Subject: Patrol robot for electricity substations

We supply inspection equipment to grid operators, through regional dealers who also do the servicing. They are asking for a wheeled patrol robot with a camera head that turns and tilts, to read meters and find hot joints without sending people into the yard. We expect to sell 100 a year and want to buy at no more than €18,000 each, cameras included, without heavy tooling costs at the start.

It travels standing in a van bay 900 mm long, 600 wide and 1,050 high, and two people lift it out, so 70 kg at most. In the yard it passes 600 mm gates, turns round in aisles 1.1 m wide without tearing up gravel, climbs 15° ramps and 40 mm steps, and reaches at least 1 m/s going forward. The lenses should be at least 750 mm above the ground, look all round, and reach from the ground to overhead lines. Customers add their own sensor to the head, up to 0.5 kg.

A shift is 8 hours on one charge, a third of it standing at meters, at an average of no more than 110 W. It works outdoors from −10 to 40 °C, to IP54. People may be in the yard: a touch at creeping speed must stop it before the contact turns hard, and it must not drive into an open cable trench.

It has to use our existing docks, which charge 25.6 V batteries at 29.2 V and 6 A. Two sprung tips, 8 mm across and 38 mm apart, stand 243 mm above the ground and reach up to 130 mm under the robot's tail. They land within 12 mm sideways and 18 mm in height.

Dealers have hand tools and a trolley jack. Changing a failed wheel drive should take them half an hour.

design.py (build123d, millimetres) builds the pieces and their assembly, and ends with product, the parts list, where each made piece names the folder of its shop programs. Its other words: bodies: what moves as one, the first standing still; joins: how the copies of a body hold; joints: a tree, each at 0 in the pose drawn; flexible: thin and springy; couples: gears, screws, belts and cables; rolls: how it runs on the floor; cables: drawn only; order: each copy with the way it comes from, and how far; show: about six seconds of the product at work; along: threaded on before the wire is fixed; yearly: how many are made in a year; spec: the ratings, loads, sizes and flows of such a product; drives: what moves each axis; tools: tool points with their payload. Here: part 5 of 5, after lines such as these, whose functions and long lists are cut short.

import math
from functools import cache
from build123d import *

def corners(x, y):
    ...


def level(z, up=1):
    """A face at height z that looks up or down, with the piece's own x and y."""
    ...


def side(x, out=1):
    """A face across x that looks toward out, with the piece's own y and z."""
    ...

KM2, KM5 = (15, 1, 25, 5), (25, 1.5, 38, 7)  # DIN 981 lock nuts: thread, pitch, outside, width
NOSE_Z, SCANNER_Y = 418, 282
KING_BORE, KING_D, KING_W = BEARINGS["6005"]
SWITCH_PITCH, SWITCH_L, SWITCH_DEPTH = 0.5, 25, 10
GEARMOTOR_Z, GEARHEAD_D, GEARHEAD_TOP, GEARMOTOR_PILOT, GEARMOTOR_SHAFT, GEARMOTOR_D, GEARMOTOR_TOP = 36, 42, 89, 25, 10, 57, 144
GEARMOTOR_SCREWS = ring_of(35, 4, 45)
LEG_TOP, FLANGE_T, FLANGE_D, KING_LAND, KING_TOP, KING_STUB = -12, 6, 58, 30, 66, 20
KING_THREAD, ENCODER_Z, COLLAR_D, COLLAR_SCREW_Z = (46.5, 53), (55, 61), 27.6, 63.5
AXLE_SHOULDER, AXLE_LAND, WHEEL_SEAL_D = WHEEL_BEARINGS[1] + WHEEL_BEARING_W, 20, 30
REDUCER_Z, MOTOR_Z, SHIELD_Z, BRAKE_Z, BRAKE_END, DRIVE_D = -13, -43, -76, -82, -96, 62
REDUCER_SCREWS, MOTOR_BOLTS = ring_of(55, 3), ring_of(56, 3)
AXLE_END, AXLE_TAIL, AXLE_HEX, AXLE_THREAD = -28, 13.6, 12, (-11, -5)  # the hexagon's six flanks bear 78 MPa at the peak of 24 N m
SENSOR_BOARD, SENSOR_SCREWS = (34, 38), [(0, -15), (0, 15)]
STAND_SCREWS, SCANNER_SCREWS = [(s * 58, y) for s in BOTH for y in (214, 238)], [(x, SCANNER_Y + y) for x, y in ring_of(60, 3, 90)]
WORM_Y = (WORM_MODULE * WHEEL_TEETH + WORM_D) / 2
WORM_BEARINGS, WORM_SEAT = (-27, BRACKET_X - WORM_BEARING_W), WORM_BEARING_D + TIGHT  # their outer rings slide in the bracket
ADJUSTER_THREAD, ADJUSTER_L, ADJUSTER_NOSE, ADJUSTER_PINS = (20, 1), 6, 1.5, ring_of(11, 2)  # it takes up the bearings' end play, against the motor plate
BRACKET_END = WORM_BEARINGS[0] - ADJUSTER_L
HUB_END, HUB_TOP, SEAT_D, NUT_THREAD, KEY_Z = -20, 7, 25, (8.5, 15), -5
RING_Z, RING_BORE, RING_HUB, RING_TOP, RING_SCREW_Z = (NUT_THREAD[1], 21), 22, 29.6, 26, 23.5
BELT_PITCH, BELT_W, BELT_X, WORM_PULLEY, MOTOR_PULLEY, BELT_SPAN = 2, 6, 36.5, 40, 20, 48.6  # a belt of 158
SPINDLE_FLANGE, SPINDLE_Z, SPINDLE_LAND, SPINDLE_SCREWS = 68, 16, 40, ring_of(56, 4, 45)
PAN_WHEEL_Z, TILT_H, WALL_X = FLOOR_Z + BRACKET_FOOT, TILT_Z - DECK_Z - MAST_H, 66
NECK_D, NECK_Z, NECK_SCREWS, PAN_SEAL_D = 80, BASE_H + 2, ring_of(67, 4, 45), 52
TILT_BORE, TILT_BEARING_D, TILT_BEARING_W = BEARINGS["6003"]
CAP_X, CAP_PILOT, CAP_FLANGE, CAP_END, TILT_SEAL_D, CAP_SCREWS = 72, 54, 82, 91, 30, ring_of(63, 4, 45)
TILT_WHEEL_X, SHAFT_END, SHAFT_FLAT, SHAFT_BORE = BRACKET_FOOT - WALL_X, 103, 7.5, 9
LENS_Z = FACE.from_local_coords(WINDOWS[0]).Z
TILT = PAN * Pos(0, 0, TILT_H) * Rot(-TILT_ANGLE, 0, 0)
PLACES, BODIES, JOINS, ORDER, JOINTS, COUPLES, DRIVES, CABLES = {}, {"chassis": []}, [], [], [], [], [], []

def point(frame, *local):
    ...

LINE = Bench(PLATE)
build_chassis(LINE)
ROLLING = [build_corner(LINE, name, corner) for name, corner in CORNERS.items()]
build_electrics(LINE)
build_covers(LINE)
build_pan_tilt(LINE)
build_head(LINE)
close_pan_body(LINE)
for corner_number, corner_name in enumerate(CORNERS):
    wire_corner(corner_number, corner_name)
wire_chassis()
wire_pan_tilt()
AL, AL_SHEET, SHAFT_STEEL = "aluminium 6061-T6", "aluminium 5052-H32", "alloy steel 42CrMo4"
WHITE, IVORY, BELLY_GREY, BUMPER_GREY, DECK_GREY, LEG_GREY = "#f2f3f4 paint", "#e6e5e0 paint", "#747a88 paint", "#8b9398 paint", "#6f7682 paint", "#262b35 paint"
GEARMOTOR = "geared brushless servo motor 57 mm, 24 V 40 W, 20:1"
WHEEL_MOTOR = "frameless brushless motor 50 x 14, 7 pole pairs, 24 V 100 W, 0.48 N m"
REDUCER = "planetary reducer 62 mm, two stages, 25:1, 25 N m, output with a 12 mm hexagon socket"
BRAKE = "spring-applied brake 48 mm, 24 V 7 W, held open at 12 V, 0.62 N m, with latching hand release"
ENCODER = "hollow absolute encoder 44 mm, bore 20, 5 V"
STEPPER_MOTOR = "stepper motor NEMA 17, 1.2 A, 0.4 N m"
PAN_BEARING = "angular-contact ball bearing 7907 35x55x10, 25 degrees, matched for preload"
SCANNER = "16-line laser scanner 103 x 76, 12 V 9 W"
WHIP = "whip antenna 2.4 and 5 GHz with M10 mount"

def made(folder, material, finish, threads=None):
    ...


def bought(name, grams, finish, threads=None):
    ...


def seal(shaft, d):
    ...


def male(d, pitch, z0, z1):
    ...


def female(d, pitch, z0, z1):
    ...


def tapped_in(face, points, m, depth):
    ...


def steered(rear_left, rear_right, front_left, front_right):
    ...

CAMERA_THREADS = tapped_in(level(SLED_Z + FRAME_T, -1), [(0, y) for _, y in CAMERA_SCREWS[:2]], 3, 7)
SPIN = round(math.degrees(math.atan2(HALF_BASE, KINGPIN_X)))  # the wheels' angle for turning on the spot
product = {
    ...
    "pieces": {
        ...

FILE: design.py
        "Service port": bought("panel socket for network and USB, M22, with cap", 20, "black plastic", [male(22, 1.5, 0, -16)]),
        "Cable grommet": {**bought("sleeve grommet 12 x 8.5 x 10", 1, "black rubber"), "material": "rubber EPDM"},
        "M10 panel nut": bought("panel nut M10x1", 2, "steel", [female(10, 1, 0, 3)]),
        "M12 panel nut": bought("panel nut M12x1", 1.8, "steel", [female(12, 1, 0, 3)]),
        "M16 panel nut": bought("panel nut M16x1", 2.5, "steel", [female(16, 1, 0, 3)]),
        "M18 panel nut": bought("panel nut M18x1", 7, "steel", [female(18, 1, 0, 4)]),
        "M22 panel nut": bought("panel nut M22x1.5", 3, "black plastic", [female(22, 1.5, 0, 4)]),
        "M4 clinch nut": {"bought": "CLINCH M4"},
        "M5 clinch nut": {"bought": "CLINCH M5"},
        "Steering housing": made("steering_housing", AL, "black anodised aluminium"),
        "Steering lid": made("steering_lid", AL, "black anodised aluminium"),
        "Kingpin": made("kingpin", SHAFT_STEEL, "nickel", [male(*KM5[:2], *KING_THREAD)]),
        "Kingpin bearing outer ring": {"bought": "BEARING 6005"},
        "Kingpin bearing inner ring": {"bought": "BEARING 6005"},
        "Kingpin seal": seal(KING_LAND, KING_D),
        "Kingpin dowel": {"bought": "ISO2338 4x12"},
        "Housing dowel": {"bought": "ISO2338 5x16"},
        "Stop pin": bought("hardened dowel pin ISO 8734 5x16", 2.4, "steel"),
        "Key": bought("parallel key DIN 6885 A 6x6x16", 4, "steel"),
        "Lock nut": bought("lock nut DIN 981 KM5", 28, "steel", [female(*KM5[:2], 0, KM5[3])]),
        "Steering gear": made("steering_gear", "steel C45", "steel"),
        "Steering pinion": made("steering_pinion", "steel C45", "steel"),
        "Gearmotor": bought(GEARMOTOR, 720, "black paint", tapped_in(level(GEARMOTOR_Z, -1), GEARMOTOR_SCREWS, 4, 8)),
        "Gearmotor shaft": bought(GEARMOTOR, 40, "steel"),
        "Limit switch": bought("inductive switch M5, flush, range 0.8 mm, 10 to 30 V", 6, "steel", [male(5, SWITCH_PITCH, 0, SWITCH_DEPTH)]),
        "Steering encoder": bought(ENCODER, 30, "black plastic"),
        "Steering encoder ring": bought(ENCODER, 15, "steel", tapped_in(side(COLLAR_D / 2), [(0, COLLAR_SCREW_Z)], 3, (COLLAR_D - KING_STUB) / 2)),
        "Leg": made("leg", AL, LEG_GREY),
        "Scraper": made("scraper", "PA12", "#262b35 plastic"),
        "Leg cover": made("leg_cover", "ASA", LEG_GREY),
        "Leg gasket": made("leg_gasket", "foam", "black rubber"),
        "Release plug": {**bought("rubber blanking plug 10", 0.5, "black rubber"), "material": "rubber EPDM"},
        "Bearing carrier": made("bearing_carrier", AL, "black anodised aluminium"),
        "Axle": made("axle", SHAFT_STEEL, "nickel", [male(*KM2[:2], *AXLE_THREAD)]),
        "Axle seal": seal(AXLE_LAND, WHEEL_SEAL_D),
        "Wheel bearing outer ring": {"bought": "BEARING 6202"},
        "Wheel bearing inner ring": {"bought": "BEARING 6202"},
        "Outer spacer": made("outer_spacer", AL, "aluminium"),
        "Inner spacer": made("inner_spacer", AL, "aluminium"),
        "Axle nut": bought("lock nut DIN 981 KM2", 10, "steel", [female(*KM2[:2], 0, KM2[3])]),
        "Reducer": bought(REDUCER, 260, "steel", tapped_in(level(REDUCER_Z), REDUCER_SCREWS, 4, 8) + tapped_in(level(MOTOR_Z, -1), MOTOR_BOLTS, 3, 10)),
        "Reducer output": bought(REDUCER, 130, "steel"),
        "Reducer sun": bought(REDUCER, 12, "steel"),
        "Motor housing": made("motor_housing", AL, "aluminium"),
        "End shield": made("end_shield", AL, "aluminium"),
        "Stator": bought(WHEEL_MOTOR, 105, "copper"),
        "Rotor": bought(WHEEL_MOTOR, 40, "steel"),
        "Rotor shaft": made("rotor_shaft", "stainless steel 303", "steel"),
        "Rotor bearing outer ring": {"bought": "BEARING 688"},
        "Rotor bearing inner ring": {"bought": "BEARING 688"},
        "Wave washer": {**bought("wave washer for a 688 bearing, 12.5 x 15.7 x 0.15, 0.8 high", 0.1, "steel"), "material": "spring steel", "flexible": True},
        "Brake": bought(BRAKE, 120, "blackened steel", tapped_in(level(BRAKE_END, -1), SENSOR_SCREWS, 2.5, 7)),
        "Brake disc": bought(BRAKE, 12, "steel"),
        "Encoder magnet": bought("diametrically magnetised encoder magnet 6 x 2.5 on a 4 mm stem", 0.8, "steel"),
        "Encoder board": made("encoder_board", "FR4", "green plastic"),
        "Encoder board spacer": bought("nylon spacer 2.7 x 5 x 5", 0.1, "white plastic"),
        "Wheel": made("wheel", "aluminium A356", "#d5d8db paint"),
        "Tyre": made("tyre", "rubber NR", "black rubber"),
        "Battery": bought("LiFePO4 battery 25.6 V 40 Ah in a sealed case, with protection board, thermistor and heater; its management reports charge, current and temperature on CAN", 9100, "#27456e plastic"),
        "Battery pad": made("battery_pad", "foam", "black rubber"),
        "Battery strap": made("battery_strap", AL_SHEET, "aluminium"),
        "Servo drive": bought("two-axis CAN servo drive 18 to 36 V, 2 x 15 A peak, with safe torque off, safe direction and safely limited speed, separately fed brake output with economiser, inrush limiter and analogue input", 190, "black paint"),
        "Converter": bought("DC converter 12 V 72 W, for an input of 18 to 36 V", 130, "aluminium"),
        "Inertial unit": bought("inertial unit 12 V", 30, "#b8452c paint"),
        "Pit sensor": bought("measuring laser distance sensor M18, 10 to 30 V, range 2 m, analogue output, 5 ms", 45, "black plastic", [male(18, 1, 0, -18)]),
        "Safety relay": bought("configurable safety relay PL d, 24 V 3 W, 15 ms, for a two-channel stop button and two safety edges, with monitored reset and six safe outputs", 180, "#e3c21b plastic"),
        "Loudspeaker": bought("sealed loudspeaker 8 ohm 5 W", 70, "black plastic"),
        "Computer": bought("fanless computer 12 V 25 W with CAN and sensor ports", 850, "black paint"),
        "Router": bought("wireless router with satellite receiver, 12 V 6 W", 260, "grey paint"),
        "Contactor": bought("DC contactor 24 V coil with economiser, 1.2 W held, 60 A, with mirror contact", 130, "black plastic"),
        "Fuse block": bought("fuse block 60 A with fuses of 40 A and 10 A", 110, "grey plastic"),
        "Supply board": made("supply_board", "FR4", "green plastic"),
        "Supply board spacer": bought("nylon spacer 3.2 x 6 x 5", 0.1, "white plastic"),
        "Pedestal": made("pedestal", AL_SHEET, "aluminium"),
        "Pedestal web": made("pedestal_web", AL_SHEET, "aluminium"),
        "Scanner stand": made("scanner_stand", AL_SHEET, "aluminium"),
        "Scanner": bought(SCANNER, 740, "aluminium", tapped_in(level(0, -1), [(x, y - SCANNER_Y) for x, y in SCANNER_SCREWS], 4, 8)),
        "Scanner window": bought(SCANNER, 60, "#0f2a4a plastic"),
        "Left side frame": made("left_side_frame", AL_SHEET, "aluminium"),
        "Right side frame": made("right_side_frame", AL_SHEET, "aluminium"),
        "Shell": made("shell", "ABS", WHITE),
        "Side panel": made("side_panel", AL_SHEET, WHITE),
        "Rear door": made("rear_door", "PA12", WHITE),
        "Deck": made("deck", "PA12", "#c2182f paint"),
        "Deck gasket": made("deck_gasket", "foam", "black rubber"),
        "Side gasket": made("side_gasket", "foam", "black rubber"),
        "Panel spacer": bought("nylon spacer 4.3 x 8 x 2", 0.1, "white plastic"),
        "Gutter": {**bought("self-adhesive soft closed-cell foam strip 4 x 3", 0.7, "black rubber"), "material": "foam"},
        "Scanner collar": {**bought("self-adhesive closed-cell foam tape", 0.3, "black rubber"), "material": "foam"},
        "Cable bung": {**bought("split cable bung 9 for a cable of 4", 0.4, "black rubber"), "material": "rubber EPDM"},
        "Deck plate": made("deck_plate", AL_SHEET, DECK_GREY),
        "Lamp": bought("dome signal lamp 50, LED, 24 V 1 W, M22", 40, "#1fd65f plastic", [male(22, 1.5, 0, -18)]),
        "Stop button": bought("latching emergency stop button 22 mm, two NC contacts", 45, "#d01f3c plastic", [male(22, 1.5, 0, -16)]),
        "Puck antenna": bought("satellite puck antenna 40, M10", 35, "black plastic", [male(10, 1, 0, -12)]),
        "Whip mount": bought(WHIP, 35, "chrome", [male(10, 1, 0, -14)]),
        "Whip": bought(WHIP, 20, "black plastic"),
        "Ultrasonic sensor": bought("ultrasonic sensor M12, 12 V", 15, "grey plastic", [male(12, 1, 0, -26)]),
        "Mast": made("mast", AL, DECK_GREY),
        "Pan base": made("pan_base", AL, DECK_GREY),
        "Pan spindle": made("pan_spindle", SHAFT_STEEL, "nickel", [male(*KM5[:2], *(PAN_WHEEL_Z + z for z in NUT_THREAD))]),
        "Slip ring": bought("capsule slip ring 22 mm, 4 x 5 A and 100 Mbit network", 25, "black plastic"),
        "Pan housing": made("pan_housing", AL, IVORY),
        "Pan bearing outer ring": bought(PAN_BEARING, 55, "steel"),
        "Pan bearing inner ring": bought(PAN_BEARING, 25, "steel"),
        "Pan neck": made("pan_neck", AL, "black anodised aluminium"),
        "Pan seal": seal(SPINDLE_LAND, PAN_SEAL_D),
        "Worm wheel": {**bought("throated stock worm wheel, module 1, 50 teeth, for a single right-hand worm of 16, bored 25 with keyway", 228, "bronze"), "material": "phosphor bronze"},
        "Encoder ring": bought("magnetic encoder ring 22 x 38 x 6 on a hub with a tapped hole", 32, "blackened steel", tapped_in(side(RING_HUB / 2), [(0, RING_SCREW_Z)], 3, (RING_HUB - RING_BORE) / 2)),
        "Encoder reader": bought("absolute read head for a magnetic ring, 3.3 V", 3, "black plastic"),
        "Worm bracket": made("worm_bracket", AL, "aluminium", [{**female(*ADJUSTER_THREAD, 0, 0), "from": [BRACKET_END, WORM_Y, 0], "to": [WORM_BEARINGS[0], WORM_Y, 0]}]),
        "Worm adjuster": made("worm_adjuster", "brass C360", "brass", [male(*ADJUSTER_THREAD, -ADJUSTER_L, -ADJUSTER_NOSE)]),
        "Bracket dowel": {"bought": "ISO2338 4x16"},
        "Worm": made("worm", SHAFT_STEEL, "steel"),
        "Worm bearing outer ring": {"bought": "BEARING 626"},
        "Worm bearing inner ring": {"bought": "BEARING 626"},
        "Motor plate": made("motor_plate", AL_SHEET, "aluminium"),
        "Stepper": bought(STEPPER_MOTOR, 272, "black paint", tapped_in(level(0), corners(15.5, 15.5), 3, 4.5)),
        "Stepper shaft": bought(STEPPER_MOTOR, 8, "steel"),
        "Worm pulley": bought("toothed pulley GT2, 40 teeth, flanges of 30, bore 6", 15, "aluminium", tapped_in(side(8), [(0, BELT_W + 4.4)], 3, 5)),
        "Motor pulley": bought("toothed pulley GT2, 20 teeth, bore 5", 6, "aluminium", tapped_in(side(8), [(0, BELT_W + 4.4)], 3, 5.5)),
        "Belt": {**bought("toothed belt GT2 158 x 6", 2, "black rubber"), "material": "rubber CR"},
        "Belt guard": made("belt_guard", "PA12", "white plastic"),
        "Tilt shaft": made("tilt_shaft", SHAFT_STEEL, "nickel", [male(*KM5[:2], *(TILT_WHEEL_X + z for z in NUT_THREAD))]),
        "Tilt cap": made("tilt_cap", AL, IVORY),
        "Tilt bearing outer ring": {"bought": "BEARING 6003"},
        "Tilt bearing inner ring": {"bought": "BEARING 6003"},
        "Tilt seal": seal(TILT_BORE, TILT_SEAL_D),
        "Tilt stop pin": bought("hardened dowel pin ISO 8734 5x12", 1.8, "steel"),
        "Pan cover": made("pan_cover", "ASA", IVORY),
        "Pan gasket": made("pan_gasket", "foam", "black rubber"),
        "Pan-tilt board": made("pan_board", "FR4", "green plastic"),
        "Arm": made("arm", AL, IVORY),
        "Arm clamp": made("arm_clamp", AL, IVORY),
        "Yoke plate": made("yoke_plate", AL, IVORY),
        "Yoke dowel": {"bought": "ISO2338 4x12"},
        "Right arm cover": made("right_arm_cover", "PA12", IVORY),
        "Left arm cover": made("left_arm_cover", "PA12", IVORY),
        "Head tub": made("head_tub", "ASA", IVORY),
        "Breather": {**bought("push-in pressure vent with membrane, for a hole of 4", 0.1, "grey plastic"), "material": "TPE"},
        "Head lid": made("head_lid", "ASA", IVORY),
        "Bezel": made("bezel", "PA12", "#4d535c paint"),
        "Face plate": made("face_plate", AL, "#0d1422 paint"),
        "Camera sled": made("camera_sled", AL_SHEET, "aluminium"),
        "Zoom camera": bought("zoom camera block 1080p 25x, 12 V 5 W", 280, "black paint", CAMERA_THREADS),
        "Thermal camera": bought("thermal camera core with lens, 12 V 2 W", 190, "grey paint", CAMERA_THREADS),
        "Video server": bought("video server 9 to 36 V 4 W with six sockets, 12 V outputs, audio input and an RS-485 port for the pan-tilt unit", 110, "aluminium"),
        "Camera window": {**bought("coated glass window 56 x 2", 12, "#23457a plastic"), "material": "glass"},
        "Thermal window": bought("coated germanium window 56 x 2", 26, "#35507a plastic"),
        "Spot lamp": bought("spot lamp with lens, LED, 12 V 3 W", 25, "#aab6c6 plastic"),
        "Microphone": bought("sealed microphone capsule 6 mm", 2, "steel"),
        "Sensor plug": {**bought("rubber blanking plug 25", 3, "black rubber"), "material": "rubber EPDM"},
        "Fan screw": {"bought": "TAPPING 2.9x19"},
        "Belly screw": {"bought": "ISO7380 M4x8"},
        "Bumper screw": {"bought": "ISO7380 M5x10"},
        "Edge screw": {"bought": "ISO7380 M4x10"},
        "Service panel screw": {"bought": "ISO7380 M4x8"},
        "Contact screw": {"bought": "ISO4762 M4x8"},
        "Terminal screw": {"bought": "ISO4762 M4x6"},
        "Charge box screw": {"bought": "TAPPING 2.9x19"},
        "Carrier screw": {"bought": "ISO4762 M4x16"},
        "Reducer screw": {"bought": "ISO4762 M4x16"},
        "Motor bolt": {"bought": "ISO4762 M3x50"},
        "Encoder board screw": {"bought": "ISO4762 M2.5x12"},
        "Leg cover screw": {"bought": "ISO4762 M3x10"},
        "Scraper screw": {"bought": "ISO10642 M3x8"},
        "Kingpin screw": {"bought": "ISO10642 M5x12"},
        "Gearmotor screw": {"bought": "ISO10642 M4x12"},
        "Steering bolt": {"bought": "ISO4762 M6x50"},
        "Steering encoder screw": {"bought": "ISO4762 M3x10"},
        "Encoder set screw": {"bought": "ISO4026 M3x4"},
        "Wheel screw": {"bought": "ISO4762 M5x16"},
        "Strap screw": {"bought": "ISO7380 M5x10"},
        "Unit screw": {"bought": "ISO4762 M4x10"},
        "Supply board screw": {"bought": "ISO4762 M3x12"},
        "Pedestal screw": {"bought": "ISO4762 M5x10"},
        "Web screw": {"bought": "ISO4762 M4x8"},
        "Rack screw": {"bought": "ISO4762 M4x8"},
        "Scanner screw": {"bought": "ISO4762 M4x8"},
        "Stand screw": {"bought": "ISO7380 M4x10"},
        "Rail screw": {"bought": "ISO4762 M6x35"},
        "Side panel screw": {"bought": "ISO7380 M4x12"},
        "Door screw": {"bought": "ISO4762 M4x12"},
        "Spindle screw": {"bought": "ISO4762 M4x12"},
        "Slip ring screw": {"bought": "ISO4762 M3x8"},
        "Mast screw": {"bought": "ISO4762 M5x16"},
        "Base screw": {"bought": "ISO4762 M5x12"},
        "Neck screw": {"bought": "ISO10642 M4x20"},
        "Pan bracket screw": {"bought": "ISO4762 M4x20"},
        "Tilt bracket screw": {"bought": "ISO4762 M4x12"},
        "Mesh screw": {"bought": "ISO4026 M3x6"},
        "Reader screw": {"bought": "ISO4762 M2.5x8"},
        "Motor plate screw": {"bought": "ISO7380 M3x8"},
        "Stepper screw": {"bought": "ISO7380 M3x6"},
        "Guard screw": {"bought": "ISO7380 M3x8"},
        "Pulley set screw": {"bought": "ISO4026 M3x5"},
        "Cap screw": {"bought": "ISO4762 M3x12"},
        "Pan board screw": {"bought": "TAPPING 2.9x9.5"},
        "Pan cover screw": {"bought": "ISO4762 M3x10"},
        "Deck screw": {"bought": "ISO10642 M5x10"},
        "Arm clamp screw": {"bought": "ISO4762 M4x20"},
        "Yoke screw": {"bought": "ISO4762 M4x20"},
        "Arm cover screw": {"bought": "ISO10642 M4x12"},
        "Camera screw": {"bought": "ISO4762 M3x8"},
        "Sled screw": {"bought": "ISO4762 M4x35"},
        "Lid screw": {"bought": "TAPPING 2.9x13"},
        "Bezel screw": {"bought": "TAPPING 2.9x13"},
    },
    "bodies": BODIES,
    "joins": JOINS,
    "joints": JOINTS,
    "couples": COUPLES,
    "drives": DRIVES,
    "tools": [{"on": "Camera sled-1", "at": point(TILT, 0, -40, LENS_Z), "payload_kg": 0.5}],
    "rolls": {"along": [0, 1, 0], "wheels": ROLLING},

    # A pair of single cores is drawn as one round cable, and a cable ends where its plug sits
    # Rails
    #   battery   25.6 V (23 at its cut-off, 28.8 on charge), 40 Ah, 50 A breaker: battery, breaker, fuse block (cables 9, 2 x 6 mm2)
    #   drives    25.6 V, 40 A fuse, contactor: two servo drives a side; each takes 5 A at its rating and 13 A for a second (cables 7, 2 x 4 mm2)
    #   logic     25.6 V, 10 A fuse: supply board (Mini-Fit plug), with fuses of 5 A (converter, Micro-Fit plug), 4 A (pan-tilt) and 3 A (regulator)
    #   24 V      3 A from the board's regulator, never under 22.5 V, with fuses of 2 A (brakes) and 1 A (safety relay, contactor, fans, lamp)
    #   brakes    24 V through the safety relay's third output, 1.2 A for 0.2 s; then each drive holds its brake at a smooth 12 V. The drives' own bus can't feed them
    #   12 V      6 A from the converter: router, and computer, whose ports feed the sensors
    #   pan-tilt  25.6 V through the slip ring: 1 A for board and head, 2.5 A for the motors behind the stop relay; 3.3 V on the board
    #   charging  29.2 V, 6 A: contacts or socket, each through a diode of the supply board, to the logic fuse and the battery; a divider on each tells the computer that it is live
    # Loads
    #   wheel motor x 4        its corner's servo drive, axis 1, 15 A peak: orange cable 5 through the kingpin
    #   wheel encoder x 4      encoder board, to that drive: cable 4 through the kingpin; pole pairs and zero are written through the board's third plug before the cover goes on
    #   brake x 4              that drive's brake output, 0.3 A: cable 4, encoder board, lead 2; a key releases it by hand, behind the plug in the leg cover
    #   steering motor x 4     that drive, axis 2, 4 A peak: orange cable 5
    #   steering encoder x 4   that drive: cable 3; limit switches x 8: cables 2.5
    #   pit sensor x 4         that drive's analogue input: cable 3. The drive sends each range on over CAN, and stops if the computer falls silent. The computer heeds the two sensors that lead:
    #                          a range that jumps by 70 within 20 of travel is a drop of 50, and so is a lost echo; over a crest of 20 degrees it grows by 17. The robot stops, and may back away
    #   servo drives, battery management   computer's CAN ports: violet cables 4
    #   pan and tilt motors    A4988 drivers of the pan-tilt board, 1.2 A: orange cables 4; their encoders: cables 2.5
    #   pan-tilt board         commanded by the computer over the network, through the video server's RS-485 port: two cores of the head's cable, with a TVS array at the plug
    #   cameras, spot lamp, microphone   video server: cables 2 to 3; the server: blue cable 4 through arm and tilt shaft, board, slip ring, router
    #   scanner, ultrasonic sensors, inertial unit, loudspeaker   computer: cables 3 to 6
    #   antennas, service port  router: cables 3 and 4
    #   fans, lamp             supply board, where the computer switches the lamp: cables 3; each fan has a socket in the base plate
    #   stop button, safety edges   safety relay, with both of the button's contacts: yellow cables 4 and 2.5
    #   safety relay           supply board: yellow cable 6, and on to the drives: yellow cables 4.5. Three outputs open both channels of safe torque off, the contactor, the pan-tilt motors
    #                          and the brakes' supply. They stay open until the computer resets the relay, on the operator's word, through the contactor's mirror contact
    #                          Three more allow the drives AHEAD, ASTERN and FAST
    # Stops and speeds
    #   stop button   nothing moves, and there is no reset, until it is released
    #   safety edge   the same stop; but the relay takes a reset with one edge still pressed, and then allows only the other direction, without FAST. The computer gives that reset itself, and backs 100 off
    #   without FAST  the drives keep under 0.15 m/s. The edge trips in 4, relay and brakes take 25 ms or 3.9, and down a ramp of 15 degrees, which brings it to 0.175 m/s before they grip, the brakes stop 70 kg in 10: 17.9 of the edge's 20
    #   with FAST     1.17 m/s, ahead only. The relay allows it while the computer's CLEAR line is live: scanner and ultrasonic sensors see nothing within 1 m, and no wheel is steered past 30 degrees
    # Power at the battery
    #   always        12 V rail 45 W, head 12, safety relay, contactor, fans and lamp 10, drives and their sensors 10, steppers 3 (the worms hold the head, so they are off at rest): 80 W
    #   driving       brakes 7 W, traction 30 W: 117 W in all. A round stands a third of its time to read meters: 105 W, or 8.8 h on 90 % of 1024 Wh. The battery's heater works on the charger only
    "cables": CABLES,
    "order": ORDER,
    "show": [
        {"move": {"roll": 350}, "seconds": 1},
        {"move": {"pan": 100, "tilt": 30}, "seconds": 1.2},
        {"move": {"pan": -100, "tilt": -45}, "seconds": 1.6},
        {"move": {**steered(SPIN, -SPIN, -SPIN, SPIN), "pan": 0, "tilt": 0}, "seconds": 1},
        {"move": steered(0, 0, 0, 0), "seconds": 0.7},
        {"move": {"roll": 0}, "seconds": 1.6},
    ],
    "spec": {
        "grams": 64000,
        "size": [490, 810, 1120],  # 991 high in the van, with the head looking straight down
        "volts": 25.6, "watts": 110, "run_hours": 8, "ip": 54,
        "hot": {"Battery-1": 45},  # its heating mat only keeps the cells above freezing, and is cut off here
    },
}
